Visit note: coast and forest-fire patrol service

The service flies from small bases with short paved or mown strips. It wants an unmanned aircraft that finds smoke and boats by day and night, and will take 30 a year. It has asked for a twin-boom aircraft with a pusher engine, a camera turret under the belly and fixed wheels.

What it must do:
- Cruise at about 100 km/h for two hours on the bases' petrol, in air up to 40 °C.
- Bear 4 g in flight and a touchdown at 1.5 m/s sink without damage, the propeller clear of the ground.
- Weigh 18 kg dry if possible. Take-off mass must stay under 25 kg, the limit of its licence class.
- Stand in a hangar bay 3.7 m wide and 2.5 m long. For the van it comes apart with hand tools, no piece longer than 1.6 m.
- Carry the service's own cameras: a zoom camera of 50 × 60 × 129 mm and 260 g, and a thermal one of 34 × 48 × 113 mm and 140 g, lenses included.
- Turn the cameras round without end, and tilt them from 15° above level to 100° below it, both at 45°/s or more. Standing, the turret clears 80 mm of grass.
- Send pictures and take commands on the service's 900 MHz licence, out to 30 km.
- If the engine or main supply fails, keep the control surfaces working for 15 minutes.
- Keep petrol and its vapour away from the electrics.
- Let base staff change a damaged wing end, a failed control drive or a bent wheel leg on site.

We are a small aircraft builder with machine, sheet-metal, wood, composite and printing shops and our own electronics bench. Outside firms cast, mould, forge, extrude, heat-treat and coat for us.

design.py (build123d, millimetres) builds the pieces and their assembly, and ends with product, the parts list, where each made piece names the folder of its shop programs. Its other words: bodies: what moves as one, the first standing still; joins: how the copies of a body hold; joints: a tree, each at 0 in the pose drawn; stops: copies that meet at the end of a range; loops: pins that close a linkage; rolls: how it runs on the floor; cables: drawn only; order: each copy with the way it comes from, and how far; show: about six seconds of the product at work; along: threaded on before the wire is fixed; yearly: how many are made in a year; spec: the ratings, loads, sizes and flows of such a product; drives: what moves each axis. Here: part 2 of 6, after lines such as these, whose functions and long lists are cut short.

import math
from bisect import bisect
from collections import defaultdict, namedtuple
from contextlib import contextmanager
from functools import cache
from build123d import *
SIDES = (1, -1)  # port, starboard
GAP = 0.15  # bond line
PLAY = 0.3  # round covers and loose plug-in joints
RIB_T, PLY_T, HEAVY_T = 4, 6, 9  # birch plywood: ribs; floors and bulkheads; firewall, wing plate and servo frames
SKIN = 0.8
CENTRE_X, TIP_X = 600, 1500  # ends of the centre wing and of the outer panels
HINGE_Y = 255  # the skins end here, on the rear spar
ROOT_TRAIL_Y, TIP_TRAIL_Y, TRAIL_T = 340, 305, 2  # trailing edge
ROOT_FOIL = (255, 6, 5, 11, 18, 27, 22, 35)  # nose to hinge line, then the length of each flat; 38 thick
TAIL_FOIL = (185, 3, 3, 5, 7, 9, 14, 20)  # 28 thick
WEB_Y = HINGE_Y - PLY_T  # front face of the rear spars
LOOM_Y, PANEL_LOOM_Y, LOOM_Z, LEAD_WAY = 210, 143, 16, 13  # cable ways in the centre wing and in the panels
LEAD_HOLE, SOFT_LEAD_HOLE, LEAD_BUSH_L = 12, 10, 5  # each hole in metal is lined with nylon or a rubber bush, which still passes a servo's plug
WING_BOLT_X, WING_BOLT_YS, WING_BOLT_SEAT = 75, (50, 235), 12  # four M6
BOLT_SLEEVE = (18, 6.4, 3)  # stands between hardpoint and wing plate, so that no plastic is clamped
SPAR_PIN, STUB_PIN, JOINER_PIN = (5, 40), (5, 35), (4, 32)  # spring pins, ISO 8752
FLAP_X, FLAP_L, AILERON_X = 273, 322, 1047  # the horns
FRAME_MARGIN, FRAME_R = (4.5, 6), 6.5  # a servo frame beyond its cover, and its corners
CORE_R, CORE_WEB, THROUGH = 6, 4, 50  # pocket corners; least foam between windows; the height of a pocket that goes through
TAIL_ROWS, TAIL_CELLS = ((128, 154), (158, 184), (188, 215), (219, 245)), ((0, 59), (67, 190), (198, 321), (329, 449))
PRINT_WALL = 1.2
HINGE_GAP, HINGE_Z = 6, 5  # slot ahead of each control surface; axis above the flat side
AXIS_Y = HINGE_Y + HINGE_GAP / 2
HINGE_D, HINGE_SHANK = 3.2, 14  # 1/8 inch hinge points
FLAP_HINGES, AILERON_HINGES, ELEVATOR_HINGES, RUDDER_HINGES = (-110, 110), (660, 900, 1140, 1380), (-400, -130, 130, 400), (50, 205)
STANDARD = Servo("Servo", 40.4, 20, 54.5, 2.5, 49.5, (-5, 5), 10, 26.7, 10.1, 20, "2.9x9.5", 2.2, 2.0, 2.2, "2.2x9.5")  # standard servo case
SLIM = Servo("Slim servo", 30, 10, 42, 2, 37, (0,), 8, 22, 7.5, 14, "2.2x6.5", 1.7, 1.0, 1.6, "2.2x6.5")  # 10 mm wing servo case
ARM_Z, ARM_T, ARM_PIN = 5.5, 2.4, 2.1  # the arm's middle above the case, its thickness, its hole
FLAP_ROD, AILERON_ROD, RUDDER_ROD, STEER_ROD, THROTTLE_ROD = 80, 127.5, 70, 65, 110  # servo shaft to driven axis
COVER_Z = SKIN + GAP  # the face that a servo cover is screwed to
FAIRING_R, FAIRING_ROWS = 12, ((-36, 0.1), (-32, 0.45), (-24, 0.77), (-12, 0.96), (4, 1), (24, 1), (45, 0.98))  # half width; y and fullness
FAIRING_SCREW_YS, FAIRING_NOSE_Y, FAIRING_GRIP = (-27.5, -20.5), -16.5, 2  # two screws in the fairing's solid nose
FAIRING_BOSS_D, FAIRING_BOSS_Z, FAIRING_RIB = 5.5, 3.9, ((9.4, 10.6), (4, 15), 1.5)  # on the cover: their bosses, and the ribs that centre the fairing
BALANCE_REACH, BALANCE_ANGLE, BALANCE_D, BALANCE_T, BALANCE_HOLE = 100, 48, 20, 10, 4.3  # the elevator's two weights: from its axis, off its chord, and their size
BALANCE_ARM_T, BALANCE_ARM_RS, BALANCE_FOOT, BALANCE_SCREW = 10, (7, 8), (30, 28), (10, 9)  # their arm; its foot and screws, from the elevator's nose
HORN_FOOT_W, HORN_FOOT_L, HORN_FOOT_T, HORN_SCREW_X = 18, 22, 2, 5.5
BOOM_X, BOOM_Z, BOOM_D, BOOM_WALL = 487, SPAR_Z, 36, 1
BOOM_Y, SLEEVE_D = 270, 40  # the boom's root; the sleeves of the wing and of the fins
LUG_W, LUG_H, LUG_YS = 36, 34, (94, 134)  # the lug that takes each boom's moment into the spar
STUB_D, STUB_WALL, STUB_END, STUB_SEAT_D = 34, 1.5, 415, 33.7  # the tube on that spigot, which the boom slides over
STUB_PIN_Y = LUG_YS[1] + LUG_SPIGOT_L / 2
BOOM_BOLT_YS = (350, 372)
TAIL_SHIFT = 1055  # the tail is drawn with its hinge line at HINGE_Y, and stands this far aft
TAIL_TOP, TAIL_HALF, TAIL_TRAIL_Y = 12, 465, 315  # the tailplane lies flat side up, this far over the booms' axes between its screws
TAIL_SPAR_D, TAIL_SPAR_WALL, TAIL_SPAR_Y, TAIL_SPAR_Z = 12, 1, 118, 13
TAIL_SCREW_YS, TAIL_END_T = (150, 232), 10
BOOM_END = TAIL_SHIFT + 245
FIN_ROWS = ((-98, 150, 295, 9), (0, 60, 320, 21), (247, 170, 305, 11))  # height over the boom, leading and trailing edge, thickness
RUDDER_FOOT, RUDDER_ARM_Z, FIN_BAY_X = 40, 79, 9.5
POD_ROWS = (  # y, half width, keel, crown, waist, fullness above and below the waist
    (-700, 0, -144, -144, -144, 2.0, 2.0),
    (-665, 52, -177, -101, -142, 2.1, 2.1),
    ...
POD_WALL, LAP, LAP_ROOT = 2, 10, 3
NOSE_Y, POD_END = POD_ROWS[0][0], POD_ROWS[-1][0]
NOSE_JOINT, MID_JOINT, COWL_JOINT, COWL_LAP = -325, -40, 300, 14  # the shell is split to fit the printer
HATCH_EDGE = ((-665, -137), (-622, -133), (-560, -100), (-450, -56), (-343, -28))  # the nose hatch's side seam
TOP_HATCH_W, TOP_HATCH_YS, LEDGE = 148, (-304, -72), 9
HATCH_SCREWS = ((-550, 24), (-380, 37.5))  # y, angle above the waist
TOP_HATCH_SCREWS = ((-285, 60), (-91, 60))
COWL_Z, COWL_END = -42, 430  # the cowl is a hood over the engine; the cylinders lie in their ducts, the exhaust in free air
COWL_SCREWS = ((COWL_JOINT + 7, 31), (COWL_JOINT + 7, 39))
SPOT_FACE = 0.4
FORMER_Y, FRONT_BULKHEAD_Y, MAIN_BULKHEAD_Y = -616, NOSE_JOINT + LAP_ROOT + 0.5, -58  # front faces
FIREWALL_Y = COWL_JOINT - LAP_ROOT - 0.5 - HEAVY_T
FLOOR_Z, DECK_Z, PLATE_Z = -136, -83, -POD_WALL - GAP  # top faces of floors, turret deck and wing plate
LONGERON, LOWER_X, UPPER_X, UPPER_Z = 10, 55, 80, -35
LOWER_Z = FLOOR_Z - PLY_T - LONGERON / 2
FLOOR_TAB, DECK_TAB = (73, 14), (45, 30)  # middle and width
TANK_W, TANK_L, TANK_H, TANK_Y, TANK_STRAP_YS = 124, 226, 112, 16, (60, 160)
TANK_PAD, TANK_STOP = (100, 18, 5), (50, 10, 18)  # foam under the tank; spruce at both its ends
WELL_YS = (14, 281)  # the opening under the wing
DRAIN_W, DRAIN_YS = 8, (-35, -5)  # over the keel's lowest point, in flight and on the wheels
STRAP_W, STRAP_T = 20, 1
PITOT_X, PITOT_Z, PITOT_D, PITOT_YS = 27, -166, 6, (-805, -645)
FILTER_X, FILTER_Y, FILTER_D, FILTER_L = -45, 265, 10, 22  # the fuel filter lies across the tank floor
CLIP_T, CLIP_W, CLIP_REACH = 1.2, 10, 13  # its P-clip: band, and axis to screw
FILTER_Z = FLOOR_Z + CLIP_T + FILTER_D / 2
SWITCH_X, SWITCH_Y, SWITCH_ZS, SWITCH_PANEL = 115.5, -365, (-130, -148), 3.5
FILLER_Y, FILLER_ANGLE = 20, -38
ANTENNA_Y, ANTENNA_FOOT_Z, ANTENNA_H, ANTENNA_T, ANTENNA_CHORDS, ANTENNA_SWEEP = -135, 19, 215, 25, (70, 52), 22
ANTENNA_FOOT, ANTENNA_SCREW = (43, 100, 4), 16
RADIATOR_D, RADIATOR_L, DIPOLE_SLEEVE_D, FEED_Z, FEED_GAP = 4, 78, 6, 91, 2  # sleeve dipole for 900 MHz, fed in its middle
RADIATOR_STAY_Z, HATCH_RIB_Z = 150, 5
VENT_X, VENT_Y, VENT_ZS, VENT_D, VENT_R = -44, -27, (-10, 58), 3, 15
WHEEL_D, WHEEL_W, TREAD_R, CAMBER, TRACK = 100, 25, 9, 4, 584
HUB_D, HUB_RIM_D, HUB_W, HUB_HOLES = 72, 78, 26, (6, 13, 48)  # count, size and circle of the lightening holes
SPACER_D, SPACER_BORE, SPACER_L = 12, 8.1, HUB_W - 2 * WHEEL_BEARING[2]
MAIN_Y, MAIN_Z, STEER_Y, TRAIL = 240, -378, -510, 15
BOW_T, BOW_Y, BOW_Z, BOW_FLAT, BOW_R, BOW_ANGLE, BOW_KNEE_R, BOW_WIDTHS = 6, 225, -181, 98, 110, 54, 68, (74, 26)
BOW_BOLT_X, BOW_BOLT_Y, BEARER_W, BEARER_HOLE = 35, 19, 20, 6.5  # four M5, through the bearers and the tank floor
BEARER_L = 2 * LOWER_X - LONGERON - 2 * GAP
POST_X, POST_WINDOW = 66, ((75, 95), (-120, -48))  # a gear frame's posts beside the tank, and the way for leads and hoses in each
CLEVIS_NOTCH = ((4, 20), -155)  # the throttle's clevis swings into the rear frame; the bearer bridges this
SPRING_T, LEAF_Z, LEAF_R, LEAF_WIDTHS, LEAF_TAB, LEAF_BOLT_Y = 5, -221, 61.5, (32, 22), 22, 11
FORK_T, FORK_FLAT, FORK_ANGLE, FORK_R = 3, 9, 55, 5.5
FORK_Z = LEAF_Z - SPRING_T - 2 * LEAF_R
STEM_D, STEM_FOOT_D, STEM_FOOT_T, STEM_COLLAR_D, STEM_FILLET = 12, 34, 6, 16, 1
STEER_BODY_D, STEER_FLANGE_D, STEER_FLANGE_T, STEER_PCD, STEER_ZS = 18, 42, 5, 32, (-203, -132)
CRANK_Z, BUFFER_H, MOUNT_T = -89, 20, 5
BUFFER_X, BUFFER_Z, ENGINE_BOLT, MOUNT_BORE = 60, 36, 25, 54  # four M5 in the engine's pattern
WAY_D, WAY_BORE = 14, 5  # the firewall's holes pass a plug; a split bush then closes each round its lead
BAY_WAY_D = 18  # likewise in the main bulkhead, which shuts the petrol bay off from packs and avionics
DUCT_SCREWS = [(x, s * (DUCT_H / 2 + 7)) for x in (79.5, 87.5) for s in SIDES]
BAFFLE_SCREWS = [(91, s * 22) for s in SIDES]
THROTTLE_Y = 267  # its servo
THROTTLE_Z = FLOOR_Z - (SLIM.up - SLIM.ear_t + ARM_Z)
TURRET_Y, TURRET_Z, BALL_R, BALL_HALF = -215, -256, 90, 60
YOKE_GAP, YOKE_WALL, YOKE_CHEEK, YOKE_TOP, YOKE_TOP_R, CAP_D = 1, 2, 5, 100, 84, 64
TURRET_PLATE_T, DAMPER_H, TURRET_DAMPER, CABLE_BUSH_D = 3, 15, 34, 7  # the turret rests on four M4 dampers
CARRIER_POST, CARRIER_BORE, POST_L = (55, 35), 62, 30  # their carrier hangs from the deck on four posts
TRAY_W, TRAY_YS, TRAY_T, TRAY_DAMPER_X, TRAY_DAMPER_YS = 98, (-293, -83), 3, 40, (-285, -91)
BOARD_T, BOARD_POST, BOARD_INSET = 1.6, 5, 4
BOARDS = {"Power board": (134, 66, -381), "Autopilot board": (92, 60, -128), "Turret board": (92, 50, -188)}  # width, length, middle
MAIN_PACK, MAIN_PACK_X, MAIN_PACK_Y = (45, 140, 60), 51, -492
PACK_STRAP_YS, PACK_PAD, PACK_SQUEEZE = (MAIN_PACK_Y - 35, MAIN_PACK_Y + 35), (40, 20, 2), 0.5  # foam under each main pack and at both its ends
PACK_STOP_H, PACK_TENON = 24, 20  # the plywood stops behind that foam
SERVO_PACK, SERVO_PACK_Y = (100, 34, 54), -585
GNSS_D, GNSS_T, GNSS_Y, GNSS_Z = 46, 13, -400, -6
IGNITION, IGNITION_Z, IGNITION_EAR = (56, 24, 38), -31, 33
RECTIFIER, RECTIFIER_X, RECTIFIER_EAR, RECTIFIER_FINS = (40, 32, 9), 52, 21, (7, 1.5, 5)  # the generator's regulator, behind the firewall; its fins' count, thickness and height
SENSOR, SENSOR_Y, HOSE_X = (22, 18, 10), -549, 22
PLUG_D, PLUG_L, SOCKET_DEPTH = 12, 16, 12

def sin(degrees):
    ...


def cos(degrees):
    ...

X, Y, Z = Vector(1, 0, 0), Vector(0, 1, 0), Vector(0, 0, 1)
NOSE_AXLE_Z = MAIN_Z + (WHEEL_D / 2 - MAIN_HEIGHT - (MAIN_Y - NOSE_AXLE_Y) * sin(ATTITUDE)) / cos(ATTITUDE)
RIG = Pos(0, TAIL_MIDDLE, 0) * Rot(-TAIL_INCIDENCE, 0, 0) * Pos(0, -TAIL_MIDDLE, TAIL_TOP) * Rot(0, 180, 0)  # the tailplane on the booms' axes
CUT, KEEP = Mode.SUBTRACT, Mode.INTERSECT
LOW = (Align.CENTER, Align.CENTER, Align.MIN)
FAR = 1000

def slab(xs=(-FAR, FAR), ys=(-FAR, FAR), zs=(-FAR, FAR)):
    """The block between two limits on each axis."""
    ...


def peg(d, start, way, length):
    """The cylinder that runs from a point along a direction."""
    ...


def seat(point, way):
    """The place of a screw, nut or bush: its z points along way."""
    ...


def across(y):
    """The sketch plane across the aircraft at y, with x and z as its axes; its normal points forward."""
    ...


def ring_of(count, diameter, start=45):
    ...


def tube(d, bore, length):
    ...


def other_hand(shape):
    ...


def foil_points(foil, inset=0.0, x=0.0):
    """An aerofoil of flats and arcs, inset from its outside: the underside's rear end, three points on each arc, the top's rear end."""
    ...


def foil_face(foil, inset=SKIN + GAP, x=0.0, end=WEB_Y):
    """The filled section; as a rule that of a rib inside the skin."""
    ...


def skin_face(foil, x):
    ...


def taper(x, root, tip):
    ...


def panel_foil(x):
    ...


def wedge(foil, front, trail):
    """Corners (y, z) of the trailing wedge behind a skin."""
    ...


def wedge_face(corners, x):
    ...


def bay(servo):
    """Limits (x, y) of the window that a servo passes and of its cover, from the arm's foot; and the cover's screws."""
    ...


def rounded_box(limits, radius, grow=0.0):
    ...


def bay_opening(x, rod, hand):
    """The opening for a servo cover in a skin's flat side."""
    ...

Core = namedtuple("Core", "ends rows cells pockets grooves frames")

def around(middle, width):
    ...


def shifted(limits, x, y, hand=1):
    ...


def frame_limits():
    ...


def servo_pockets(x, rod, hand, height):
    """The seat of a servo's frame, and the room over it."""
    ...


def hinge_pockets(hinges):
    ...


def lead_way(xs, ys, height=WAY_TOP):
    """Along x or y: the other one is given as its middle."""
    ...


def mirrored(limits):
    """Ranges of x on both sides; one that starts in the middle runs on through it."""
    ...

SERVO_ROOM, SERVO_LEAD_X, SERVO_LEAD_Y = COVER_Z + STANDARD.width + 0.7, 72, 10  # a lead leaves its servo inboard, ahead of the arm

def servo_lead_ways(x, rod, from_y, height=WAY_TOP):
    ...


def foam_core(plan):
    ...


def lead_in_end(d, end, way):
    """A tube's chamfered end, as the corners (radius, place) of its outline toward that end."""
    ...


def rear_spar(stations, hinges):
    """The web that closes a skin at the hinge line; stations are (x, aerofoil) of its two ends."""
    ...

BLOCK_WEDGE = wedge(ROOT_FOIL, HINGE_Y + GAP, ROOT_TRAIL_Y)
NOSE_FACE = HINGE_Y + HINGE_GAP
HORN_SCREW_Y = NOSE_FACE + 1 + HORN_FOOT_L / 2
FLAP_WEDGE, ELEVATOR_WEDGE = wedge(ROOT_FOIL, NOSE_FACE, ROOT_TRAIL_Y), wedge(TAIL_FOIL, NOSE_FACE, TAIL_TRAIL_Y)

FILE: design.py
AILERON_ENDS = [(x, wedge(panel_foil(x), NOSE_FACE, taper(x, ROOT_TRAIL_Y, TIP_TRAIL_Y))) for x in (CENTRE_X + 3, TIP_X - 3)]
ELEVATOR_HALF, TRAIL_BLOCK_HALF = TAIL_HALF - 3, FLAP_X - FLAP_L / 2 - 3


def surface_holes(hinges, horn_x):
    """Start, direction, diameter and depth of the holes for the hinge points and the horn's screws."""
    return [((x, NOSE_FACE, HINGE_Z), Y, HINGE_D + 0.1, HINGE_SHANK + 0.5) for x in hinges] + [((horn_x + s * HORN_SCREW_X, HORN_SCREW_Y, 0), Z, 1.5, 8.5) for s in SIDES]


def control_surface(ends, hinges, horn_x):
    with BuildPart() as surface:
        loft([wedge_face(corners, x) for x, corners in ends], ruled=True)
        add([peg(d, start, way, depth) for start, way, d, depth in surface_holes(hinges, horn_x)], mode=CUT)
    return surface.part


def make_flap():
    return control_surface([(s * FLAP_L / 2, FLAP_WEDGE) for s in SIDES], FLAP_HINGES, 0)


def elevator_slope():
    """The elevator's sloping face, from the middle of its front edge: x along the span, y aft, z outward."""
    back, front = (Vector(0, *corner) for corner in ELEVATOR_WEDGE[2:])
    return Plane(origin=front, x_dir=X, z_dir=X.cross(back - front))


BALANCE_SCREWS = [(s * BALANCE_SCREW[0], BALANCE_SCREW[1]) for s in SIDES]
BALANCE_HOLES = [(elevator_slope().from_local_coords(spot), -elevator_slope().z_dir, 1.5, 8.5) for spot in BALANCE_SCREWS]
BALANCE_EYE = (AXIS_Y - BALANCE_REACH * cos(BALANCE_ANGLE), HINGE_Z + BALANCE_REACH * sin(BALANCE_ANGLE))


def make_elevator():
    with BuildPart() as elevator:
        add(control_surface([(s * ELEVATOR_HALF, ELEVATOR_WEDGE) for s in SIDES], ELEVATOR_HINGES, 0))
        add([peg(d, start, way, depth) for start, way, d, depth in BALANCE_HOLES], mode=CUT)
    return elevator.part


def make_balance_arm():
    """Reaches forward under the tailplane, so that the elevator's mass centres on its hinge line and it doesn't flutter."""
    slope, (width, length), (eye_r, root_r) = elevator_slope(), BALANCE_FOOT, BALANCE_ARM_RS
    root = slope.from_local_coords((0, length - root_r - 1, HORN_FOOT_T + 1))
    with BuildPart() as arm:
        with BuildSketch(Plane.YZ):
            for centre, radius in ((BALANCE_EYE, eye_r), ((root.Y, root.Z), root_r)):
                with Locations(centre):
                    Circle(radius)
            make_hull()
            with Locations(BALANCE_EYE):
                Circle(BALANCE_HOLE / 2, mode=CUT)
        extrude(amount=BALANCE_ARM_T / 2, both=True)
        split(bisect_by=slope)
        with BuildSketch(slope):
            with Locations((0, 1 + length / 2)):
                RectangleRounded(width, length, 3)
            with Locations(BALANCE_SCREWS):
                Circle(1.2, mode=CUT)
        extrude(amount=HORN_FOOT_T)
    return arm.part


def make_balance_weight():
    return tube(BALANCE_D, BALANCE_HOLE, BALANCE_T)


def make_port_aileron():
    return control_surface(AILERON_ENDS, AILERON_HINGES, AILERON_X)


def make_starboard_aileron():
    return other_hand(make_port_aileron())


def make_trailing_block():
    with BuildPart() as block:
        extrude(wedge_face(BLOCK_WEDGE, -TRAIL_BLOCK_HALF), 2 * TRAIL_BLOCK_HALF, dir=X)
    return block.part


def horn_blade(eye, heel, toe):
    """A horn's blade in its own plane: from the eye to two points on the surface."""
    with BuildSketch() as blade:
        with Locations(eye):
            Circle(3.5)
        with Locations(heel, toe):
            Circle(0.8)
        make_hull()
    return blade.sketch


def make_horn():
    eye = (AXIS_Y, HINGE_Z - STANDARD.arm)
    with BuildPart() as horn:
        with BuildSketch():
            with Locations((0, HORN_SCREW_Y)):
                RectangleRounded(HORN_FOOT_W, HORN_FOOT_L, 3)
                with GridLocations(2 * HORN_SCREW_X, 0, 2, 1):
                    Circle(1.2, mode=CUT)
        extrude(amount=-HORN_FOOT_T)
        extrude(Plane.YZ * horn_blade(eye, (NOSE_FACE + 2.5, -1), (NOSE_FACE + HORN_FOOT_L - 1, -1)), ARM_T / 2, both=True)
        add(peg(ARM_PIN, (-ARM_T, *eye), X, 2 * ARM_T), mode=CUT)
    return horn.part


def ear_holes(servo):
    """In the servo's own frame: its shaft is z, and the long end of the case lies at -x."""
    return [(servo.nose - servo.length / 2 + s * servo.pitch / 2, row) for s in SIDES for row in servo.rows]


def shaft_height(servo):
    return COVER_Z + 0.2 + servo.width / 2


def servo_cover(servo):
    """The plate that carries a servo on its side; the arm swings in the plane x = 0."""
    _, outline, screws = bay(servo)
    ear_x, (_, window_ys) = -ARM_Z - servo.up, bay(servo)[0]
    (rib_xs, rib_ys, rib_h), face = FAIRING_RIB, COVER_Z - servo.cover_t
    with BuildPart() as cover:
        extrude(Plane.XY.offset(COVER_Z) * rounded_box(outline, 3), -servo.cover_t)
        for ys in ((window_ys[0] + 0.4, servo.nose - servo.length - PLAY), (servo.nose + PLAY, window_ys[1] - 0.4)):
            add(slab((ear_x - 9, ear_x), ys, (COVER_Z - 1, COVER_Z + servo.width - 0.5)))
        add([peg(servo.pilot, (ear_x, y, shaft_height(servo) + row), -X, 9) for y, row in ear_holes(servo)], mode=CUT)
        add([peg(FAIRING_BOSS_D, (0, y, COVER_Z), Z, FAIRING_BOSS_Z - COVER_Z) for y in FAIRING_SCREW_YS])
        add([peg(SLIM.pilot, (0, y, FAIRING_BOSS_Z), -Z, 2 * FAIRING_BOSS_Z) for y in FAIRING_SCREW_YS], mode=CUT)
        add([slab([s * x for x in rib_xs], rib_ys, (face - rib_h, face)) for s in SIDES])
        with BuildSketch():
            RectangleRounded(ARM_T + 3, 1.5 * servo.arm, 2)
            with Locations(screws):
                Circle(1.2)
        extrude(amount=servo.cover_t, both=True, mode=CUT)
    return cover.part


def make_port_servo_cover():
    return servo_cover(STANDARD)


def make_starboard_servo_cover():
    return other_hand(servo_cover(STANDARD))


def make_port_fin_cover():
    return other_hand(servo_cover(SLIM))


def make_starboard_fin_cover():
    return servo_cover(SLIM)


def make_servo_frame():
    window, _, screws = bay(STANDARD)
    with BuildPart() as frame:
        with BuildSketch():
            add(rounded_box(frame_limits(), FRAME_R))
            add(rounded_box(window, 1), mode=CUT)
            with Locations(screws):
                Circle(1.6 / 2, mode=CUT)
        extrude(amount=HEAVY_T / 2, both=True)
    return frame.part


def fairing(depth, servo):
    """The blister over a servo's arm and clevis, open aft. It is screwed on, so the clevis pin and the servo can be changed."""
    top = COVER_Z - servo.cover_t

    def section(y, fullness, wall):
        half, deep = FAIRING_R * fullness - wall, depth * fullness - wall
        arch = Edge.make_bezier((-half, y, top + wall), (-half, y, top - deep * 4 / 3), (half, y, top - deep * 4 / 3), (half, y, top + wall))
        return Face(Wire([arch, Edge.make_line(arch @ 1, arch @ 0)]))

    with BuildPart() as room:
        loft([section(y + 0.5, fullness, 1) for y, fullness in FAIRING_ROWS[1:]])
        add(slab(ys=(-FAR, FAIRING_NOSE_Y)), mode=CUT)
    with BuildPart() as blister:
        loft([section(y, fullness, 0) for y, fullness in FAIRING_ROWS])
        add(room.part, mode=CUT)
        with Locations([seat((0, y, top - depth), -Z) for y in FAIRING_SCREW_YS]):
            CounterBoreHole(1.2, 2.4, depth - FAIRING_GRIP)
    return blister.part


def make_linkage_fairing():
    return fairing(15.5, STANDARD)


def make_fin_fairing():
    return fairing(13, SLIM)


# ---------------------------------------------------------------- Booms and tail
TAIL_SPAR_HOLE = (TAIL_SPAR_Y, TAIL_SPAR_Z, TAIL_SPAR_D + GAP)
FIN_LEAD_Y, STUB_LEAD_Y = 213, 195  # the rudder's lead drops into the boom here, and the elevator's
STUB_SEAT_Y = BOOM_Y - 2
STUB_OUTSIDE = [(STUB_D / 2, LUG_YS[1]), (STUB_D / 2, STUB_SEAT_Y - 2), (STUB_SEAT_D / 2, STUB_SEAT_Y), *lead_in_end(STUB_SEAT_D, STUB_END, 1)]
STUB_HOLES = [(STUB_PIN_Y, X, STUB_PIN[0]), (LOOM_Y, X, LEAD_HOLE), *((y, Z, 4.3) for y in BOOM_BOLT_YS)]  # y, direction, diameter; through both walls
BOOM_HOLES = [*((y, Z, 4.3) for y in BOOM_BOLT_YS), *((TAIL_SHIFT + y, X, 4.3) for y in TAIL_SCREW_YS), (TAIL_SHIFT + STUB_LEAD_Y, X, LEAD_HOLE)]


def on_boom_axis(y):
    """That point of the booms' axes, as (y, z) on the tailplane's section."""
    point = (RIG.inverse() * Pos(0, y, 0)).position
    return point.Y, point.Z


def cross_holes(holes):
    return [peg(d, Y * y - way * BOOM_D, way, 2 * BOOM_D) for y, way, d in holes]


def make_boom_stub():
    bore = STUB_D / 2 - STUB_WALL
    with BuildPart() as stub:
        with BuildSketch():
            Polygon((bore, LUG_YS[1]), *STUB_OUTSIDE, (bore, STUB_END), align=None)
        revolve(axis=Axis.Y)
        add(cross_holes(STUB_HOLES), mode=CUT)
    return stub.part


def make_boom():
    """Its root stays open, so the leads are fed in from the tail and can be renewed."""
    with BuildPart() as boom:
        add(peg(BOOM_D, (0, BOOM_Y, 0), Y, BOOM_END - BOOM_Y))
        add(peg(BOOM_D - 2 * BOOM_WALL, (0, BOOM_Y, 0), Y, BOOM_END - BOOM_Y), mode=CUT)
        add(cross_holes(BOOM_HOLES), mode=CUT)
        add(peg(LEAD_HOLE, (0, TAIL_SHIFT + FIN_LEAD_Y, 0), Z, BOOM_D), mode=CUT)
    return boom.part


def liner(bore, start, end, bolt_ys, way):
    """A sleeve inside a tube, with a solid bar across it at each bolt; the leads pass beside the bars."""
    with BuildPart() as sleeve:
        add(peg(bore - 2 * GAP, (0, start, 0), Y, end - start))
        room = peg(bore - 2 * GAP - 2 * PRINT_WALL, (0, start, 0), Y, end - start)
        add(room.cut(*cross_holes([(y, way, 9) for y in bolt_ys])), mode=CUT)
        add(cross_holes([(y, way, 4.3) for y in bolt_ys]), mode=CUT)
    return sleeve.part


def make_boom_root_liner():
    """In the stub's mouth, with the seat of the tail lead's socket."""
    bore = STUB_D - 2 * STUB_WALL
    with BuildPart() as root:
        add([liner(bore, BOOM_BOLT_YS[0] - 8, STUB_END, BOOM_BOLT_YS, Z), peg(bore - 1, (0, STUB_END, 0), -Y, 8)])
        add(peg(PLUG_D + GAP, (0, STUB_END, 0), -Y, 8), mode=CUT)
    return root.part


def make_boom_tail_liner():
    with BuildPart() as tail:
        add(liner(BOOM_D - 2 * BOOM_WALL, TAIL_SCREW_YS[0] - 8, BOOM_END - TAIL_SHIFT, TAIL_SCREW_YS, X))
        add([*cross_holes([(STUB_LEAD_Y, X, SOFT_LEAD_HOLE)]), peg(SOFT_LEAD_HOLE, (0, FIN_LEAD_Y, 0), Z, BOOM_D)], mode=CUT)
    return tail.part


def make_tail_skin():
    with BuildPart() as skin:
        extrude(skin_face(TAIL_FOIL, -TAIL_HALF + GAP), 2 * (TAIL_HALF - GAP), dir=X)
        extrude(bay_opening(0, FLAP_ROD, 1), 2 * SKIN, mode=CUT)
    return skin.part


def tail_core():
    half, way_top = TAIL_HALF - TAIL_END_T - GAP, TAIL_TOP + 4
    pockets = [*servo_pockets(0, FLAP_ROD, 1, THROUGH), lead_way((-TAIL_HALF, -SERVO_LEAD_X), STUB_LEAD_Y, way_top), *servo_lead_ways(0, FLAP_ROD, STUB_LEAD_Y, way_top), *hinge_pockets(ELEVATOR_HINGES)]
    grooves = [((-TAIL_HALF, TAIL_HALF), TAIL_SPAR_Y, TAIL_SPAR_Z, TAIL_SPAR_D + 2 * GAP)]
    return Core([(s * half, TAIL_FOIL) for s in (-1, 1)], TAIL_ROWS, mirrored(TAIL_CELLS), pockets, grooves, [shifted(frame_limits(), 0, AXIS_Y - FLAP_ROD)])


def make_tail_core():
    return foam_core(tail_core())


def make_tail_end_rib():
    with BuildPart() as end:
        extrude(foil_face(TAIL_FOIL, x=-TAIL_END_T / 2), TAIL_END_T, dir=X)
        holes = [TAIL_SPAR_HOLE, (*on_boom_axis(STUB_LEAD_Y), LEAD_HOLE), (172, 13, 16), (96, 10, 11), *((*on_boom_axis(y), 5) for y in TAIL_SCREW_YS)]
        add([peg(d, (-TAIL_END_T, y, z), X, 2 * TAIL_END_T) for y, z, d in holes], mode=CUT)
    return end.part


def make_tail_spar():
    return tube(TAIL_SPAR_D, TAIL_SPAR_D - 2 * TAIL_SPAR_WALL, 2 * TAIL_HALF - 2)


def make_tail_rear_spar():
    return rear_spar([(-TAIL_HALF + GAP, TAIL_FOIL), (TAIL_HALF - GAP, TAIL_FOIL)], ELEVATOR_HINGES)


def fin_section(z, lead, trail, thickness, inset=0.0):
    lead, trail, half, edge = lead + 1.5 * inset, trail - 10 * inset, thickness / 2 - inset, 1 - inset / 2
    chord, edges = trail - lead, []
    for s in SIDES:
        edges.append(Edge.make_bezier((0, lead, z), (s * 0.7 * half, lead, z), (s * half, lead + 0.13 * chord, z), (s * half, lead + 0.33 * chord, z)))
        edges.append(Edge.make_bezier((s * half, lead + 0.33 * chord, z), (s * half, lead + 0.55 * chord, z), (s * edge, trail, z)))
    return Face(Wire([*edges, Edge.make_line((edge, trail, z), (-edge, trail, z))]))


@cache
def fin_body(inset=0.0):
    ends = (2 * inset, 0, -2 * inset)
    return Solid.make_loft([fin_section(z + end, *rest, inset).outer_wire() for (z, *rest), end in zip(FIN_ROWS, ends)], ruled=True)


def fin_bay(side):
    """The frame of the rudder servo's cover, in the fin: x down the hinge on the port side, z into the fin."""
    return Plane(origin=(-side * (FIN_BAY_X + COVER_Z), AXIS_Y - RUDDER_ROD, RUDDER_ARM_Z), x_dir=-Z * side, z_dir=X * side).location


ROOM_END = 296  # behind this a fin is too thin to be hollow


@cache
def make_port_fin():
    """Fin and ventral fin on the boom's sleeve, with the stub that meets the tailplane; the origin lies on the boom's axis."""
    stub_x, front, end = TAIL_HALF - BOOM_X, FIN_ROWS[1][1] - 15, BOOM_END - TAIL_SHIFT
    window, cover, screws = bay(SLIM)
    flipped = fin_bay(1)

    def in_bay(limits, zs, grow=0.0):
        xs, ys = limits
        return flipped * slab((-xs[1] - grow, -xs[0] + grow), (ys[0] - grow, ys[1] + grow), zs)

    with BuildPart() as stub:
        extrude(RIG * foil_face(TAIL_FOIL, 0, 0, HINGE_Y), -stub_x, dir=-X)
        extrude(RIG * foil_face(TAIL_FOIL, 1.5, 0, HINGE_Y - 1.5), -stub_x, dir=-X, mode=CUT)
        add(fin_body(PRINT_WALL / 2), mode=CUT)
    with BuildPart() as fin:
        add(fin_body())
        add(fin_body(PRINT_WALL).cut(slab(ys=(WEB_Y, FAR), zs=(RUDDER_FOOT - 5, FAR)), slab(ys=(ROOM_END, FAR))), mode=CUT)
        add(slab(ys=(HINGE_Y, FAR), zs=(RUDDER_FOOT - 3, FAR)), mode=CUT)
        with BuildSketch(Plane.XY):
            with BuildLine():
                Polyline((0, FIN_ROWS[1][2] + 4), (0, front), (BOOM_D / 2 + 1.2, front), (SLEEVE_D / 2, front + 15), (SLEEVE_D / 2, end))
                TangentArc((SLEEVE_D / 2, end), (2, FIN_ROWS[1][2] + 4), tangent=(0, 1))
                Line((2, FIN_ROWS[1][2] + 4), (0, FIN_ROWS[1][2] + 4))
            make_face()
        revolve(axis=Axis.Y)
        add(stub.part)
        add([peg(10, (stub_x, y, 0), X, SLEEVE_D / 2 + 0.5 - stub_x) for y in TAIL_SCREW_YS])
        add(in_bay(cover, (COVER_Z, COVER_Z + 6.5), 1.5))
        add([in_bay(cover, (COVER_Z - 4, COVER_Z), PLAY), in_bay(window, (COVER_Z - 1, COVER_Z + 11))], mode=CUT)
        add([flipped * peg(SLIM.pilot, (-x, y, 0), Z, 9) for x, y in screws], mode=CUT)
        add(peg(BOOM_D + 2 * GAP, (0, front, 0), Y, end - front), mode=CUT)
        add(Solid.make_cone(BOOM_D / 2 - 1, 3, 62, Plane(origin=(0, end, 0), z_dir=Y)), mode=CUT)
        add([peg(4.3, (stub_x, y, 0), X, SLEEVE_D - stub_x) for y in TAIL_SCREW_YS], mode=CUT)
        add(peg(SOFT_LEAD_HOLE, (0, STUB_LEAD_Y, 0), -X, 30), mode=CUT)
        add([peg(SOFT_LEAD_HOLE, (0, FIN_LEAD_Y, 0), Z, 30), peg(6, (0, 170, 0), -Z, SLEEVE_D / 2 + 5)], mode=CUT)
        add([peg(HINGE_D + 0.1, (0, HINGE_Y, z), -Y, 8) for z in RUDDER_HINGES], mode=CUT)
    return fin.part


def make_starboard_fin():
    return other_hand(make_port_fin())


@cache
def make_port_rudder():
    eye, top = (-SLIM.arm, AXIS_Y), FIN_ROWS[2][0]
    with BuildPart() as rudder:
        add(fin_body() & slab(ys=(NOSE_FACE, FAR), zs=(RUDDER_FOOT, FAR)))
        for zs in ((RUDDER_HINGES[0] + 6, RUDDER_ARM_Z - 4), (RUDDER_ARM_Z + 4, RUDDER_HINGES[1] - 6)):
            add(fin_body(PRINT_WALL) & slab(ys=(NOSE_FACE + 2, NOSE_FACE + 32), zs=zs), mode=CUT)
            add([peg(4, (0, NOSE_FACE, z), Y, 3) for z in (zs[0] + 4, zs[1] - 4)], mode=CUT)  # powder leaves here
        extrude(Plane.XY.offset(RUDDER_ARM_Z) * horn_blade(eye, (-3, NOSE_FACE + 2), (-2, NOSE_FACE + 24)), ARM_T / 2, both=True)
        add(peg(ARM_PIN, (*eye, 0), Z, top), mode=CUT)
        add([peg(HINGE_D + 0.1, (0, NOSE_FACE, z), Y, HINGE_SHANK + 0.5) for z in RUDDER_HINGES], mode=CUT)
    return rudder.part


def make_starboard_rudder():
    return other_hand(make_port_rudder())


# ---------------------------------------------------------------- Pod
def pod_station(y):
    """Half width, keel, crown, waist and fullnesses at y, on curves that pass through the rows without overshoot; the nose comes out round."""
    knots = [math.sqrt(row[0] - NOSE_Y) for row in POD_ROWS]
    rates = [[(v - u) / (t1 - t0) for u, v in zip(a[1:], b[1:])] for a, b, t0, t1 in zip(POD_ROWS, POD_ROWS[1:], knots, knots[1:])]
    slopes = [rates[0], *([2 * p * q / (p + q) if p * q > 0 else 0 for p, q in zip(a, b)] for a, b in zip(rates, rates[1:])), [1.5 * r for r in rates[-1]]]
    along = math.sqrt(y - NOSE_Y)
    k = min(bisect(knots, along) - 1, len(knots) - 2)
    h = knots[k + 1] - knots[k]
    t = (along - knots[k]) / h
    return [(1 + 2 * t) * (1 - t) ** 2 * a + t * (1 - t) ** 2 * h * p + t * t * (3 - 2 * t) * b + t * t * (t - 1) * h * q
            for a, b, p, q in zip(POD_ROWS[k][1:], POD_ROWS[k + 1][1:], slopes[k], slopes[k + 1])]


def pod_point(y, angle, station=None):
    """The point of the port half's outline at that angle above the waist."""
    half, keel, crown, waist, above, below = station or pod_station(y)
    n, height = (above, crown - waist) if angle > 0 else (below, waist - keel)
    reach = (abs(cos(angle)) ** n + abs(sin(angle)) ** n) ** (-1 / n)
    return Vector(half * reach * cos(angle), y, waist + height * reach * sin(angle))


def pod_seat(y, angle, side, depth=0.0):
    """A place on the shell, z outward, sunk by depth."""
    point = pod_point(y, angle)
    out = (pod_point(y + 0.5, angle) - pod_point(y - 0.5, angle)).cross(pod_point(y, angle + 0.5) - pod_point(y, angle - 0.5)).normalized()
    point -= out * depth
    return seat((side * point.X, point.Y, point.Z), (side * out.X, out.Y, out.Z))


def pod_section(y, inset):
    station, ahead = pod_station(y), pod_station(y + 0.01)
    slopes = [(b - a) / 0.01 * out for a, b, out in zip(station, ahead, (1, -1, 1))]
    shift = inset * slopes[0] / math.hypot(1, slopes[0])
    for k, out in enumerate((1, -1, 1)):
        station[k] += out * (slopes[k] * shift - inset * math.hypot(1, slopes[k]))
    points = [pod_point(y + shift, 90 - 180 * k / 16, station) for k in range(17)]
    step = X * (station[0] * math.pi / 16)
    return Wire([Edge.make_spline([Vector(s * p.X, p.Y, p.Z) for p in points], [step * s, step * -s], parameters=list(range(17)), scale=False) for s in SIDES])


@cache
def pod_body(inset=0.0):
    """The pod's solid form, inset from its outside, with the wing's saddle."""
    first, last, count = 0.4, math.sqrt(POD_END + 6 - NOSE_Y), 34
    runs = [first + (last - first) * (k / count + 0.11 * sin(180 * k / count) * k / count) for k in range(count + 1)]
    body = Solid.make_loft([pod_section(NOSE_Y + run ** 2, inset) for run in runs])
    _, arcs, _ = foil_points(ROOT_FOIL)
    front, rise = -0.5 - inset, arcs[1][0].Z - 1.5
    saddle = Wire.make_polygon([(-FAR, y, z) for y, z in ((front, 60), (front, rise - inset), (arcs[0][0].Y - 10, -inset), (POD_END, -inset), (POD_END, 60))])
    return body.cut(Solid.extrude(Face(saddle), X * 2 * FAR))


ROOM, LIP, LIP_ROOM = POD_WALL, POD_WALL + GAP, 2 * POD_WALL + GAP  # insets of the shell's inside, and of a lap's two faces


def nose_hatch_zone(grow):
    """All that lies over the nose hatch's seam, moved outward by grow."""
    (front, _), (back, _) = HATCH_EDGE[0], HATCH_EDGE[-1]
    edge = [(front - grow, HATCH_EDGE[0][1] - grow), *((y + 0.35 * grow, z - grow) for y, z in HATCH_EDGE[1:-1]), (back + grow, HATCH_EDGE[-1][1] - 0.8 * grow)]
    seam = Edge.make_spline([(-FAR / 4, y, z) for y, z in edge])
    rim = Wire.make_polygon([seam @ 1, (-FAR / 4, back + grow, 60), (-FAR / 4, front - grow, 60), seam @ 0], close=False)
    return Solid.extrude(Face(Wire([seam, *rim.edges()])), X * FAR / 2)


def top_hatch_zone(grow):
    outline = rounded_box(((-TOP_HATCH_W / 2, TOP_HATCH_W / 2), TOP_HATCH_YS), 16, grow)
    return Solid.extrude(outline.face().moved(Pos(0, 0, -20)), Z * 60)


def shell_seats(spots, depth=0.0):
    return [pod_seat(y, angle, side, depth) for y, angle in spots for side in SIDES]


def insert_bosses(spots):
    return [at * peg(9, (0, 0, 0), -Z, 6.5) for at in shell_seats(spots, LIP + 0.6)]


def insert_holes(spots):
    return [at * peg(4, (0, 0, 0), -Z, 12) for at in shell_seats(spots)]


def screw_holes(spots):
    """Clearance holes with spot faces, through a cover."""
    return [at * hole for at in shell_seats(spots, SPOT_FACE) for hole in (peg(3.4, (0, 0, 0), -Z, 4), peg(6.6, (0, 0, 0), Z, 3))]

def make_nose_shell():
    length = slab(ys=(-FAR, NOSE_JOINT))
    with BuildPart() as shell:
        add(pod_body() & length)
        add(pod_body(ROOM).cut(nose_hatch_zone(LEDGE / 2)), mode=CUT)
        add(pod_body(LIP_ROOM), mode=CUT)
        add(nose_hatch_zone(PLAY).cut(pod_body(LIP)), mode=CUT)
        add(nose_hatch_zone(-LEDGE), mode=CUT)
        add(insert_bosses(HATCH_SCREWS))
        add(insert_holes(HATCH_SCREWS), mode=CUT)
        add(peg(PITOT_D + 5, (PITOT_X, NOSE_Y + 12, PITOT_Z), Y, 34))
        add(peg(PITOT_D + GAP, (PITOT_X, NOSE_Y, PITOT_Z), Y, 60), mode=CUT)
        with BuildSketch(Plane.YZ.offset(SWITCH_X)):
            with Locations((SWITCH_Y, sum(SWITCH_ZS) / 2)):
                RectangleRounded(22, 36, 5)
        extrude(amount=-SWITCH_PANEL - 3)
        for z in SWITCH_ZS:
            add(slab((SWITCH_X - 12, SWITCH_X - SWITCH_PANEL), (SWITCH_Y - 7, SWITCH_Y + 7), (z - 6.4, z + 6.4)), mode=CUT)
            add(peg(6.3, (SWITCH_X + 1, SWITCH_Y, z), -X, 10), mode=CUT)
        add(peg(STEM_COLLAR_D + 2, (0, STEER_Y, LEAF_Z), Z, 30), mode=CUT)
    return shell.part


def make_nose_hatch():
    with BuildPart() as hatch:
        add(pod_body() & nose_hatch_zone(0))
        add(pod_body(ROOM), mode=CUT)
        pad = peg(GNSS_D, (0, GNSS_Y, GNSS_Z), Z, 30).cut(peg(GNSS_D - 10, (0, GNSS_Y, GNSS_Z), Z, 30))
        add(pad & pod_body(ROOM / 2))  # the satellite receiver's seat
        add(screw_holes(HATCH_SCREWS), mode=CUT)
    return hatch.part


def make_mid_shell():
    with BuildPart() as shell:
        add(pod_body() & slab(ys=(NOSE_JOINT + GAP, MID_JOINT)))
        add(pod_body(LIP) & slab(ys=(NOSE_JOINT - LAP, NOSE_JOINT + 1)))
        add((pod_body(ROOM) & slab(ys=(NOSE_JOINT + LAP_ROOT, FAR))).cut(top_hatch_zone(LEDGE / 2)), mode=CUT)
        add(pod_body(LIP_ROOM), mode=CUT)
        add(top_hatch_zone(PLAY).cut(pod_body(LIP)), mode=CUT)
        add(top_hatch_zone(-LEDGE), mode=CUT)
        add(insert_bosses(TOP_HATCH_SCREWS))
        add(insert_holes(TOP_HATCH_SCREWS), mode=CUT)
        add(peg(2 * BALL_R + 6, (0, TURRET_Y, TURRET_Z), Z, YOKE_TOP), mode=CUT)
    return shell.part


ANTENNA_SCREWS = [(sx * ANTENNA_SCREW, sy * ANTENNA_SCREW) for sx in SIDES for sy in SIDES]


def make_top_hatch():
    width, length, _ = ANTENNA_FOOT
    with BuildPart() as hatch:
        add(pod_body() & top_hatch_zone(0))
        add(pod_body(ROOM), mode=CUT)
        with BuildSketch(Plane.XY.offset(ANTENNA_FOOT_Z)):
            with Locations((0, ANTENNA_Y)):
                Ellipse(width / 2, length / 2)
        extrude(amount=-3.5)
        reach = TOP_HATCH_W / 2 - LEDGE - 2
        for y in (ANTENNA_Y + s * ANTENNA_SCREW for s in SIDES):  # ribs that take a knock on the antenna
            add(slab((-reach, reach), (y - 1.5, y + 1.5), (HATCH_RIB_Z, FAR)) & pod_body(ROOM / 2))
        add([peg(9, (x, ANTENNA_Y + y, HATCH_RIB_Z), Z, ANTENNA_FOOT_Z - HATCH_RIB_Z - 2.5) for x, y in ANTENNA_SCREWS])
        with Locations([(x, ANTENNA_Y + y, ANTENNA_FOOT_Z) for x, y in ANTENNA_SCREWS]):
            Hole(2)
        with Locations((0, ANTENNA_Y, ANTENNA_FOOT_Z)):
            Hole(5)
        add(screw_holes(TOP_HATCH_SCREWS), mode=CUT)
    return hatch.part


BEARER_YS = [BOW_Y + s * BOW_BOLT_Y for s in SIDES]
WELL = ((-TANK_W / 2 - 2, TANK_W / 2 + 2), WELL_YS)
WING_BOLTS = [(s * WING_BOLT_X, y) for s in SIDES for y in WING_BOLT_YS]


def make_aft_shell():
    with BuildPart() as shell:
        add(pod_body() & slab(ys=(MID_JOINT + GAP, COWL_JOINT)))
        add(pod_body(LIP) & slab(ys=(MID_JOINT - LAP, COWL_JOINT + COWL_LAP)))
        add(slab(ys=(COWL_JOINT, FAR), zs=(-FAR, COWL_Z)), mode=CUT)
        add(pod_body(ROOM) & slab(ys=(MID_JOINT + LAP_ROOT, COWL_JOINT - LAP_ROOT)), mode=CUT)
        add(pod_body(LIP_ROOM), mode=CUT)
        add(insert_bosses(COWL_SCREWS))
        add(insert_holes(COWL_SCREWS), mode=CUT)
        extrude(rounded_box(WELL, 10), 10, both=True, mode=CUT)
        add([peg(BOLT_SLEEVE[0] + 0.5, (x, y, -5), Z, 10) for x, y in WING_BOLTS], mode=CUT)
        add(peg(VENT_D + 6, (VENT_X, VENT_Y, VENT_ZS[0] + 16), Z, 12))
        add(peg(VENT_D + GAP, (VENT_X, VENT_Y, VENT_ZS[0]), Z, 40), mode=CUT)
        for y in BEARER_YS:
            add(slab((-BEARER_L / 2 - GAP, BEARER_L / 2 + GAP), (y - BEARER_W / 2 - GAP, y + BEARER_W / 2 + GAP), (BOW_Z - 5, LOWER_Z)), mode=CUT)
        add(peg(9, (SLIM.arm, THROTTLE_Y, BOW_Z - 5), Z, 25), mode=CUT)  # drain behind the gear, and the way to the throttle clevis
        add(peg(DRAIN_W, (0, BOW_Y, BOW_Z - 5), Z, 25), mode=CUT)  # drain between the bearers
        with BuildSketch(Plane.XY.offset(LOWER_Z)):  # the petrol bay's main drain
            with Locations((0, sum(DRAIN_YS) / 2)):
                SlotOverall(DRAIN_YS[1] - DRAIN_YS[0], DRAIN_W, rotation=90)
        extrude(amount=-FAR, mode=CUT)
        filler = pod_seat(FILLER_Y, FILLER_ANGLE, -1)
        add(filler * peg(18, (0, 0, 1), -Z, 3))
        add(filler * peg(10 + GAP, (0, 0, 2), -Z, 8), mode=CUT)
    return shell.part


def make_cowl():
    with BuildPart() as cowl:
        add(pod_body() & slab(ys=(COWL_JOINT + PLAY, COWL_END), zs=(COWL_Z, FAR)))
        add(pod_body(ROOM), mode=CUT)
        add(screw_holes(COWL_SCREWS), mode=CUT)
    return cowl.part


RADIATOR_Z, SLEEVE_Z = FEED_Z + FEED_GAP / 2, FEED_Z - FEED_GAP / 2 - RADIATOR_L


def make_antenna():
    width, length, foot = ANTENNA_FOOT

    def blade(z, inset=0.0):
        share = z / ANTENNA_H
        chord = ANTENNA_CHORDS[0] + (ANTENNA_CHORDS[1] - ANTENNA_CHORDS[0]) * share
        return Face(Wire.make_ellipse(chord / 2 - inset, ANTENNA_T / 2 - inset, Plane(origin=(0, ANTENNA_SWEEP * share, z), x_dir=Y, z_dir=Z)))

    with BuildPart() as antenna:
        with BuildSketch():
            Ellipse(width / 2, length / 2)
            with Locations(ANTENNA_SCREWS):
                Circle(1.7, mode=CUT)
        extrude(amount=foot)
        loft([blade(foot - 1), blade(ANTENNA_H - 3), blade(ANTENNA_H, 2.5)], ruled=True)
        for low, high in ((SLEEVE_Z + 4, FEED_Z - 4), (FEED_Z + 4, RADIATOR_STAY_Z), (RADIATOR_STAY_Z + 2, ANTENNA_H - 5)):
            loft([blade(low, PRINT_WALL), blade(high, PRINT_WALL)], mode=CUT)
        Hole((RADIATOR_D + GAP) / 2, RADIATOR_Z + RADIATOR_L)
        Hole((DIPOLE_SLEEVE_D + GAP) / 2, SLEEVE_Z + RADIATOR_L)
        add([peg(10, (0, -16, 0), Z, 20), peg(10, (0, 16, 0), Z, RADIATOR_STAY_Z + 4)], mode=CUT)  # powder leaves here
    return antenna.part


def make_radiator():
    """The dipole's upper quarter wave; the coaxial lead's core is soldered into its foot."""
    return tube(RADIATOR_D, RADIATOR_D - 1, RADIATOR_L)


def make_antenna_sleeve():
    """The lower quarter wave; the lead runs up inside it, and its braid is soldered to the top."""
    return tube(DIPOLE_SLEEVE_D, DIPOLE_SLEEVE_D - 1, RADIATOR_L)


VENT_STUB = 8


def make_vent_pipe():
    rise = VENT_ZS[1] - VENT_ZS[0]
    with BuildPart() as pipe:
        with BuildLine(Plane.XZ):
            Line((0, 0), (0, rise))
            ThreePointArc((0, rise), (VENT_R, rise + VENT_R), (2 * VENT_R, rise))
            Line((2 * VENT_R, rise), (2 * VENT_R, rise - VENT_STUB))
        with BuildSketch():
            Circle(VENT_D / 2)
            Circle(VENT_D / 2 - 0.5, mode=CUT)
        sweep()
    return pipe.part


# ---------------------------------------------------------------- The pod's frame
def pod_outline(y):
    """The shell's inside at y, less the bond line, as a sketch of x and z."""
    cut = pod_body(LIP) & Face.make_rect(FAR, FAR, across(y))
    return across(y).to_local_coords(cut.faces()[0])


def bulkhead(y, thickness, narrow_y, mortises, windows, holes=(), top=FAR):
    """A frame across the pod. mortises: (x, z, width, height), each on both sides; windows: limits in x and z."""
    with BuildPart() as frame:
        with BuildSketch(across(y + thickness)):
            add(pod_outline(narrow_y))
            with Locations((0, top)):
                Rectangle(FAR, FAR, align=(Align.CENTER, Align.MIN), mode=CUT)
            for x, z, width, height in mortises:
                with Locations((x, z), (-x, z)):
                    Rectangle(width + GAP, max(height + GAP, 0.72 * thickness), mode=CUT)
            for limits in windows:
                add(rounded_box(limits, 6), mode=CUT)
            for x, z, d in holes:
                with Locations((x, z)):
                    Circle(d / 2, mode=CUT)
        extrude(amount=thickness)
    return frame.part


LOWER_MORTISE, UPPER_MORTISE = (LOWER_X, LOWER_Z, LONGERON, LONGERON), (UPPER_X, UPPER_Z, LONGERON, LONGERON)
FLOOR_MORTISE = (FLOOR_TAB[0], FLOOR_Z - PLY_T / 2, FLOOR_TAB[1], PLY_T)
DECK_MORTISE = (DECK_TAB[0], DECK_Z - PLY_T / 2, DECK_TAB[1], PLY_T)
PLATE_MORTISE = (DECK_TAB[0], PLATE_Z - HEAVY_T / 2, DECK_TAB[1], HEAVY_T)
BULKHEAD_WINDOWS = [((-66, 66), (-70, -20)), ((-92, 92), (-126, -96)), ((-60, 60), (-200, -162))]
BUFFERS = [(sx * BUFFER_X, sz * BUFFER_Z) for sx in SIDES for sz in SIDES]


def make_nose_former():
    return bulkhead(FORMER_Y, PLY_T, FORMER_Y, [LOWER_MORTISE], [((-36, 36), (-176, -154))], top=FLOOR_Z - PLY_T)


def make_front_bulkhead():
    mortises = [LOWER_MORTISE, UPPER_MORTISE, FLOOR_MORTISE, DECK_MORTISE]
    return bulkhead(FRONT_BULKHEAD_Y, PLY_T, FRONT_BULKHEAD_Y, mortises, BULKHEAD_WINDOWS, top=-2)


BAY_WAYS = {"generator": (62, -52, 4), "ignition": (-62, -58, 3), "throttle": (41, -36, 3), "port wing": (18, -28, 6), "starboard wing": (-15, -28, 6)}  # x, z and the lead's size


def make_main_bulkhead():
    """Closed, and bonded to the shell all round, so neither petrol nor its vapour reaches packs and avionics. Throttle servo and loom plugs still lie behind it."""
    mortises = [LOWER_MORTISE, UPPER_MORTISE, FLOOR_MORTISE, DECK_MORTISE, PLATE_MORTISE]
    return bulkhead(MAIN_BULKHEAD_Y, PLY_T, MID_JOINT, mortises, [], [(x, z, BAY_WAY_D) for x, z, _ in BAY_WAYS.values()])


GEAR_FRAME_YS = [y + s * (BEARER_W / 2 + GAP + PLY_T / 2) for y, s in zip(BEARER_YS, SIDES)]  # their middles: behind the rear bearer, ahead of the front one


def gear_frame(middle):
    """A deep beam under the tank floor, with a post each side of the tank. It takes a bearer's load into the wing plate and the shell's flanks."""
    (xs, zs), top, front = POST_WINDOW, PLATE_Z - HEAVY_T - GAP, middle - PLY_T / 2
    windows = [([s * x for x in xs], zs) for s in SIDES]
    with BuildPart() as frame:
        add(bulkhead(front, PLY_T, front + PLY_T, [LOWER_MORTISE], windows, top=top))
        add(slab((-POST_X, POST_X), zs=(FLOOR_Z - PLY_T - GAP, top)), mode=CUT)
        add([slab((s * (UPPER_X - (LONGERON + GAP) / 2), s * FAR), zs=(UPPER_Z - (LONGERON + GAP) / 2, top)) for s in SIDES], mode=CUT)  # the upper longerons' seats
    return frame.part


def make_rear_gear_frame():
    with BuildPart() as frame:
        add(gear_frame(GEAR_FRAME_YS[0]))
        add(slab(CLEVIS_NOTCH[0], zs=(CLEVIS_NOTCH[1], FLOOR_Z)), mode=CUT)
    return frame.part


def make_front_gear_frame():
    return gear_frame(GEAR_FRAME_YS[1])


FIREWALL_WAYS = {"fuel": (-16, FILTER_Z), "generator": (50, -26), "ignition": (-50, -26)}


def make_firewall():
    holes = [(x, CRANK_Z + z, TEE_NUTS[6][2]) for x, z in BUFFERS] + [(s * IGNITION_EAR, IGNITION_Z, 2.1) for s in SIDES] + [(x, z, WAY_D) for x, z in FIREWALL_WAYS.values()]
    holes += [(s * x, CRANK_Z + z, 2.1) for x, z in (*DUCT_SCREWS, *BAFFLE_SCREWS) for s in SIDES]
    holes += [(RECTIFIER_X, CRANK_Z + s * RECTIFIER_EAR, 2.1) for s in SIDES]
    rod_way = ((SLIM.arm - 10, SLIM.arm + 15), (THROTTLE_Z - 7, THROTTLE_Z + 7))
    return bulkhead(FIREWALL_Y, HEAVY_T, FIREWALL_Y + HEAVY_T, [LOWER_MORTISE, UPPER_MORTISE, FLOOR_MORTISE, PLATE_MORTISE], [rod_way], holes)


def floor(z, thickness, edge, tab, tab_lengths, windows=(), slots=(), holes=()):
    """A level plate with its top at z. edge: (half width, y) from front to back; tenons at both ends; slots: (x, y, width, length)."""
    with BuildPart() as plate:
        with BuildSketch(Plane.XY.offset(z)):
            Polygon(*edge, *((-x, y) for x, y in reversed(edge)), align=None)
            for (_, y), length, way in zip((edge[0], edge[-1]), tab_lengths, (-1, 1)):
                if length:
                    with Locations([(s * tab[0], y + way * length / 2) for s in SIDES]):
                        Rectangle(tab[1], length)
            for limits in windows:
                add(rounded_box(limits, 10), mode=CUT)
            for x, y, width, length in slots:
                with Locations((x, y)):
                    Rectangle(width, length, mode=CUT)
            for x, y, d in holes:
                with Locations((x, y)):
                    Circle(d / 2, mode=CUT)
        extrude(amount=-thickness)
    return plate.part


def board_holes(name):
    """The four screws of a board, in the aircraft."""
    width, length, y = BOARDS[name]
    return [(sx * (width / 2 - BOARD_INSET), y + sy * (length / 2 - BOARD_INSET)) for sx in SIDES for sy in SIDES]


STEER_SERVO_Y = STEER_Y + STEER_ROD
STRAP_SLOT = 5
PACK_STOP_REACH = MAIN_PACK[1] / 2 + PACK_PAD[2] - PACK_SQUEEZE  # from a pack's middle to each stop's face


def make_nose_floor():
    edge = [(66, FORMER_Y), (88, -540), (90, -510), (84, FRONT_BULKHEAD_Y)]
    slots = [(s * MAIN_PACK_X + t * (MAIN_PACK[0] + STRAP_SLOT) / 2, y, STRAP_SLOT, STRAP_W + 2) for s in SIDES for t in SIDES for y in PACK_STRAP_YS]
    slots += [(s * MAIN_PACK_X, MAIN_PACK_Y + t * (PACK_STOP_REACH + RIB_T / 2), PACK_TENON + GAP, RIB_T + 2 * GAP) for s in SIDES for t in SIDES]
    slots += [(0, SERVO_PACK_Y + t * (SERVO_PACK[1] + STRAP_SLOT) / 2, STRAP_W + 2, STRAP_SLOT) for t in SIDES]
    slots += [(0, STEER_SERVO_Y + STANDARD.nose - STANDARD.length / 2, STANDARD.width + 0.5, STANDARD.length + 0.4)]
    holes = [(0, STEER_Y, STEER_BODY_D + GAP), (HOSE_X, SENSOR_Y, 10)] + [(x, STEER_Y + y, 4.3) for x, y in ring_of(4, STEER_PCD)]
    holes += [(row, STEER_SERVO_Y + along, 2.1) for along, row in ear_holes(STANDARD)] + [(x, y, 2.1) for x, y in board_holes("Power board")]
    switch_way = ((72, 110), (SWITCH_Y - 18, SWITCH_Y + 18))
    return floor(FLOOR_Z, PLY_T, edge, FLOOR_TAB, (0, PLY_T), [((-34, 34), around(BOARDS["Power board"][2], 46)), switch_way], slots, holes)


def make_pack_stop():
    """Tenoned into the nose floor; its face toward the pack lies on z = 0."""
    with BuildPart() as stop:
        with BuildSketch():
            Rectangle(PACK_PAD[0], PACK_STOP_H, align=(Align.CENTER, Align.MIN))
            Rectangle(PACK_TENON, PLY_T - GAP, align=(Align.CENTER, Align.MAX))
        extrude(amount=-RIB_T)
    return stop.part


TURRET_DAMPERS = [(sx * TURRET_DAMPER, sy * TURRET_DAMPER) for sx in SIDES for sy in SIDES]
CARRIER_POSTS = [(sx * CARRIER_POST[0], sy * CARRIER_POST[1]) for sx in SIDES for sy in SIDES]
TRAY_DAMPERS = [(s * TRAY_DAMPER_X, y) for s in SIDES for y in TRAY_DAMPER_YS]


def make_turret_deck():
    edge = [(66, FRONT_BULKHEAD_Y + PLY_T), (66, MAIN_BULKHEAD_Y)]
    holes = [(x, TURRET_Y + y, 4.3) for x, y in CARRIER_POSTS] + [(x, y, 4.3) for x, y in TRAY_DAMPERS]
    windows = [((-30, 30), (TURRET_Y - 32, TURRET_Y + 32)), ((-26, 26), (-160, -78)), ((-26, 26), (-300, -264))]
    return floor(DECK_Z, PLY_T, edge, DECK_TAB, (PLY_T, PLY_T), windows, holes=holes)


def make_tank_floor():
    edge = [(84, MAIN_BULKHEAD_Y + PLY_T), (84, FIREWALL_Y)]
    slots = [(s * (TANK_W + STRAP_SLOT) / 2, y, STRAP_SLOT, STRAP_W + 2) for s in SIDES for y in TANK_STRAP_YS]
    slots += [(s * (POST_X + 10), y, 20 + 2 * GAP, PLY_T + GAP) for s in SIDES for y in GEAR_FRAME_YS]
    slots += [(SLIM.length / 2 - SLIM.nose, THROTTLE_Y, SLIM.length + 0.4, SLIM.width + 0.5)]
    holes = [(-along, THROTTLE_Y, 1.6) for along, _ in ear_holes(SLIM)] + [(FILTER_X, FILTER_Y + CLIP_REACH, STANDARD.pilot)]
    holes += [(s * BOW_BOLT_X, y, BEARER_HOLE) for s in SIDES for y in BEARER_YS]
    return floor(FLOOR_Z, PLY_T, edge, FLOOR_TAB, (PLY_T, HEAVY_T), [((-40, 40), ys) for ys in ((-40, 2), (20, 48), (72, 148))], slots, holes)


def make_wing_plate():
    edge = [(84, MAIN_BULKHEAD_Y + PLY_T), (86, 40), (85, 235), (72, FIREWALL_Y)]
    return floor(PLATE_Z, HEAVY_T, edge, DECK_TAB, (PLY_T, HEAVY_T), [WELL, ((-50, 50), (-38, -4))], holes=[(x, y, 7.7) for x, y in WING_BOLTS])


def longeron(start):
    with BuildPart() as strip:
        with BuildSketch(across(FIREWALL_Y + HEAVY_T)):
            Rectangle(LONGERON, LONGERON)
        extrude(amount=FIREWALL_Y + HEAVY_T - start)
    return strip.part


def make_lower_longeron():
    return longeron(FORMER_Y)


def make_upper_longeron():
    return longeron(FRONT_BULKHEAD_Y)


def make_saddle_web():
    """Joins the wing plate and an upper longeron into one beam; notched for the tee nuts."""
    top = PLATE_Z - HEAVY_T - GAP
    with BuildPart() as web:
        add(slab((-PLY_T / 2, PLY_T / 2), (MAIN_BULKHEAD_Y + PLY_T + GAP, WING_BOLT_YS[1] + 27), (UPPER_Z + LONGERON / 2 + GAP, top)))
        with Locations([(0, y, top) for y in WING_BOLT_YS]):
            Box(PLY_T, 24, 6, mode=CUT)
    return web.part


BEARER_H = FLOOR_Z - PLY_T - BOW_Z


def make_tank_stop():
    with BuildPart() as stop:
        Box(*TANK_STOP, align=LOW)
    return stop.part


def make_gear_bearer():
    with BuildPart() as bearer:
        Box(BEARER_L, BEARER_W, BEARER_H, align=LOW)
        with GridLocations(2 * BOW_BOLT_X, 0, 2, 1):
            Hole(BEARER_HOLE / 2)
    return bearer.part


# ---------------------------------------------------------------- Landing gear
def strip_path(heading, legs):
    """A bent strip's middle line from the origin of its plane. legs: a length, or (radius, turn to the left)."""
    at, edges = Vector(0, 0), []
    for leg in legs:
        way = Vector(cos(heading), sin(heading))
        if isinstance(leg, tuple):
            radius, turn = leg
            centre = at + Vector(-way.Y, way.X) * math.copysign(radius, turn)
            edges.append(Edge.make_three_point_arc(*(centre + (at - centre).rotate(Axis.Z, turn * f) for f in (0, 0.5, 1))))
            heading += turn
        else:
            edges.append(Edge.make_line(at, at + way * leg))
        at = edges[-1] @ 1
    return edges


def strip_face(edges, thickness):
    def beside(edge, side):
        points = [edge @ f + (edge % f).rotate(Axis.Z, 90) * (side * thickness / 2) for f in (0, 0.5, 1)]
        return Edge.make_line(points[0], points[2]) if edge.geom_type == GeomType.LINE else Edge.make_three_point_arc(*points)

    left, right = ([beside(edge, side) for edge in edges] for side in SIDES)
    return Face(Wire([*left, *right, Edge.make_line(left[0] @ 0, right[0] @ 0), Edge.make_line(left[-1] @ 1, right[-1] @ 1)]))


def arch(flat, first, second, foot, overhang):
    """Legs of one half of an arch: a flat, an arc (radius, turn), a slope, a second arc, and a shin to the point foot (x, z) and past it."""
    (r1, turn1), (r2, turn2) = first, second
    down = turn1 + turn2
    rest_x = foot[0] - flat - r1 * sin(turn1) - r2 * (sin(down) - sin(turn1))
    rest_z = -foot[1] - r1 * (1 - cos(turn1)) - r2 * (cos(turn1) - cos(down))
    slope = (rest_x * sin(down) - rest_z * cos(down)) / sin(turn2)
    return [flat, (r1, -turn1), slope, (r2, -turn2), (rest_z - slope * sin(turn1)) / sin(down) + overhang]


def main_axle(side):
    """A main wheel's middle; z points outboard along the axle."""
    return Plane(origin=(side * TRACK / 2, MAIN_Y, MAIN_Z), x_dir=Y, z_dir=(side * cos(CAMBER), 0, sin(CAMBER))).location


AXLE_LAND, FORK_LAND = 14, 10  # metal beyond an axle
BOW_AXLE = (main_axle(1) * Pos(0, 0, -HUB_W / 2 - SPACER_L - BOW_T / 2)).position - Vector(0, BOW_Y, BOW_Z - BOW_T / 2)
BOW_LEGS = arch(BOW_FLAT, (BOW_R, BOW_ANGLE), (BOW_KNEE_R, 90 - CAMBER - BOW_ANGLE), (BOW_AXLE.X, BOW_AXLE.Z), AXLE_LAND)
FORK_AXLE = (HUB_W / 2 + SPACER_L + FORK_T / 2, NOSE_AXLE_Z - FORK_Z + FORK_T / 2)
FORK_LEGS = arch(FORK_FLAT, (FORK_R, FORK_ANGLE), (FORK_R, 90 - FORK_ANGLE), FORK_AXLE, FORK_LAND)
LEAF_LEGS = [2 * LEAF_TAB, (LEAF_R, 180), 2 * LEAF_TAB]
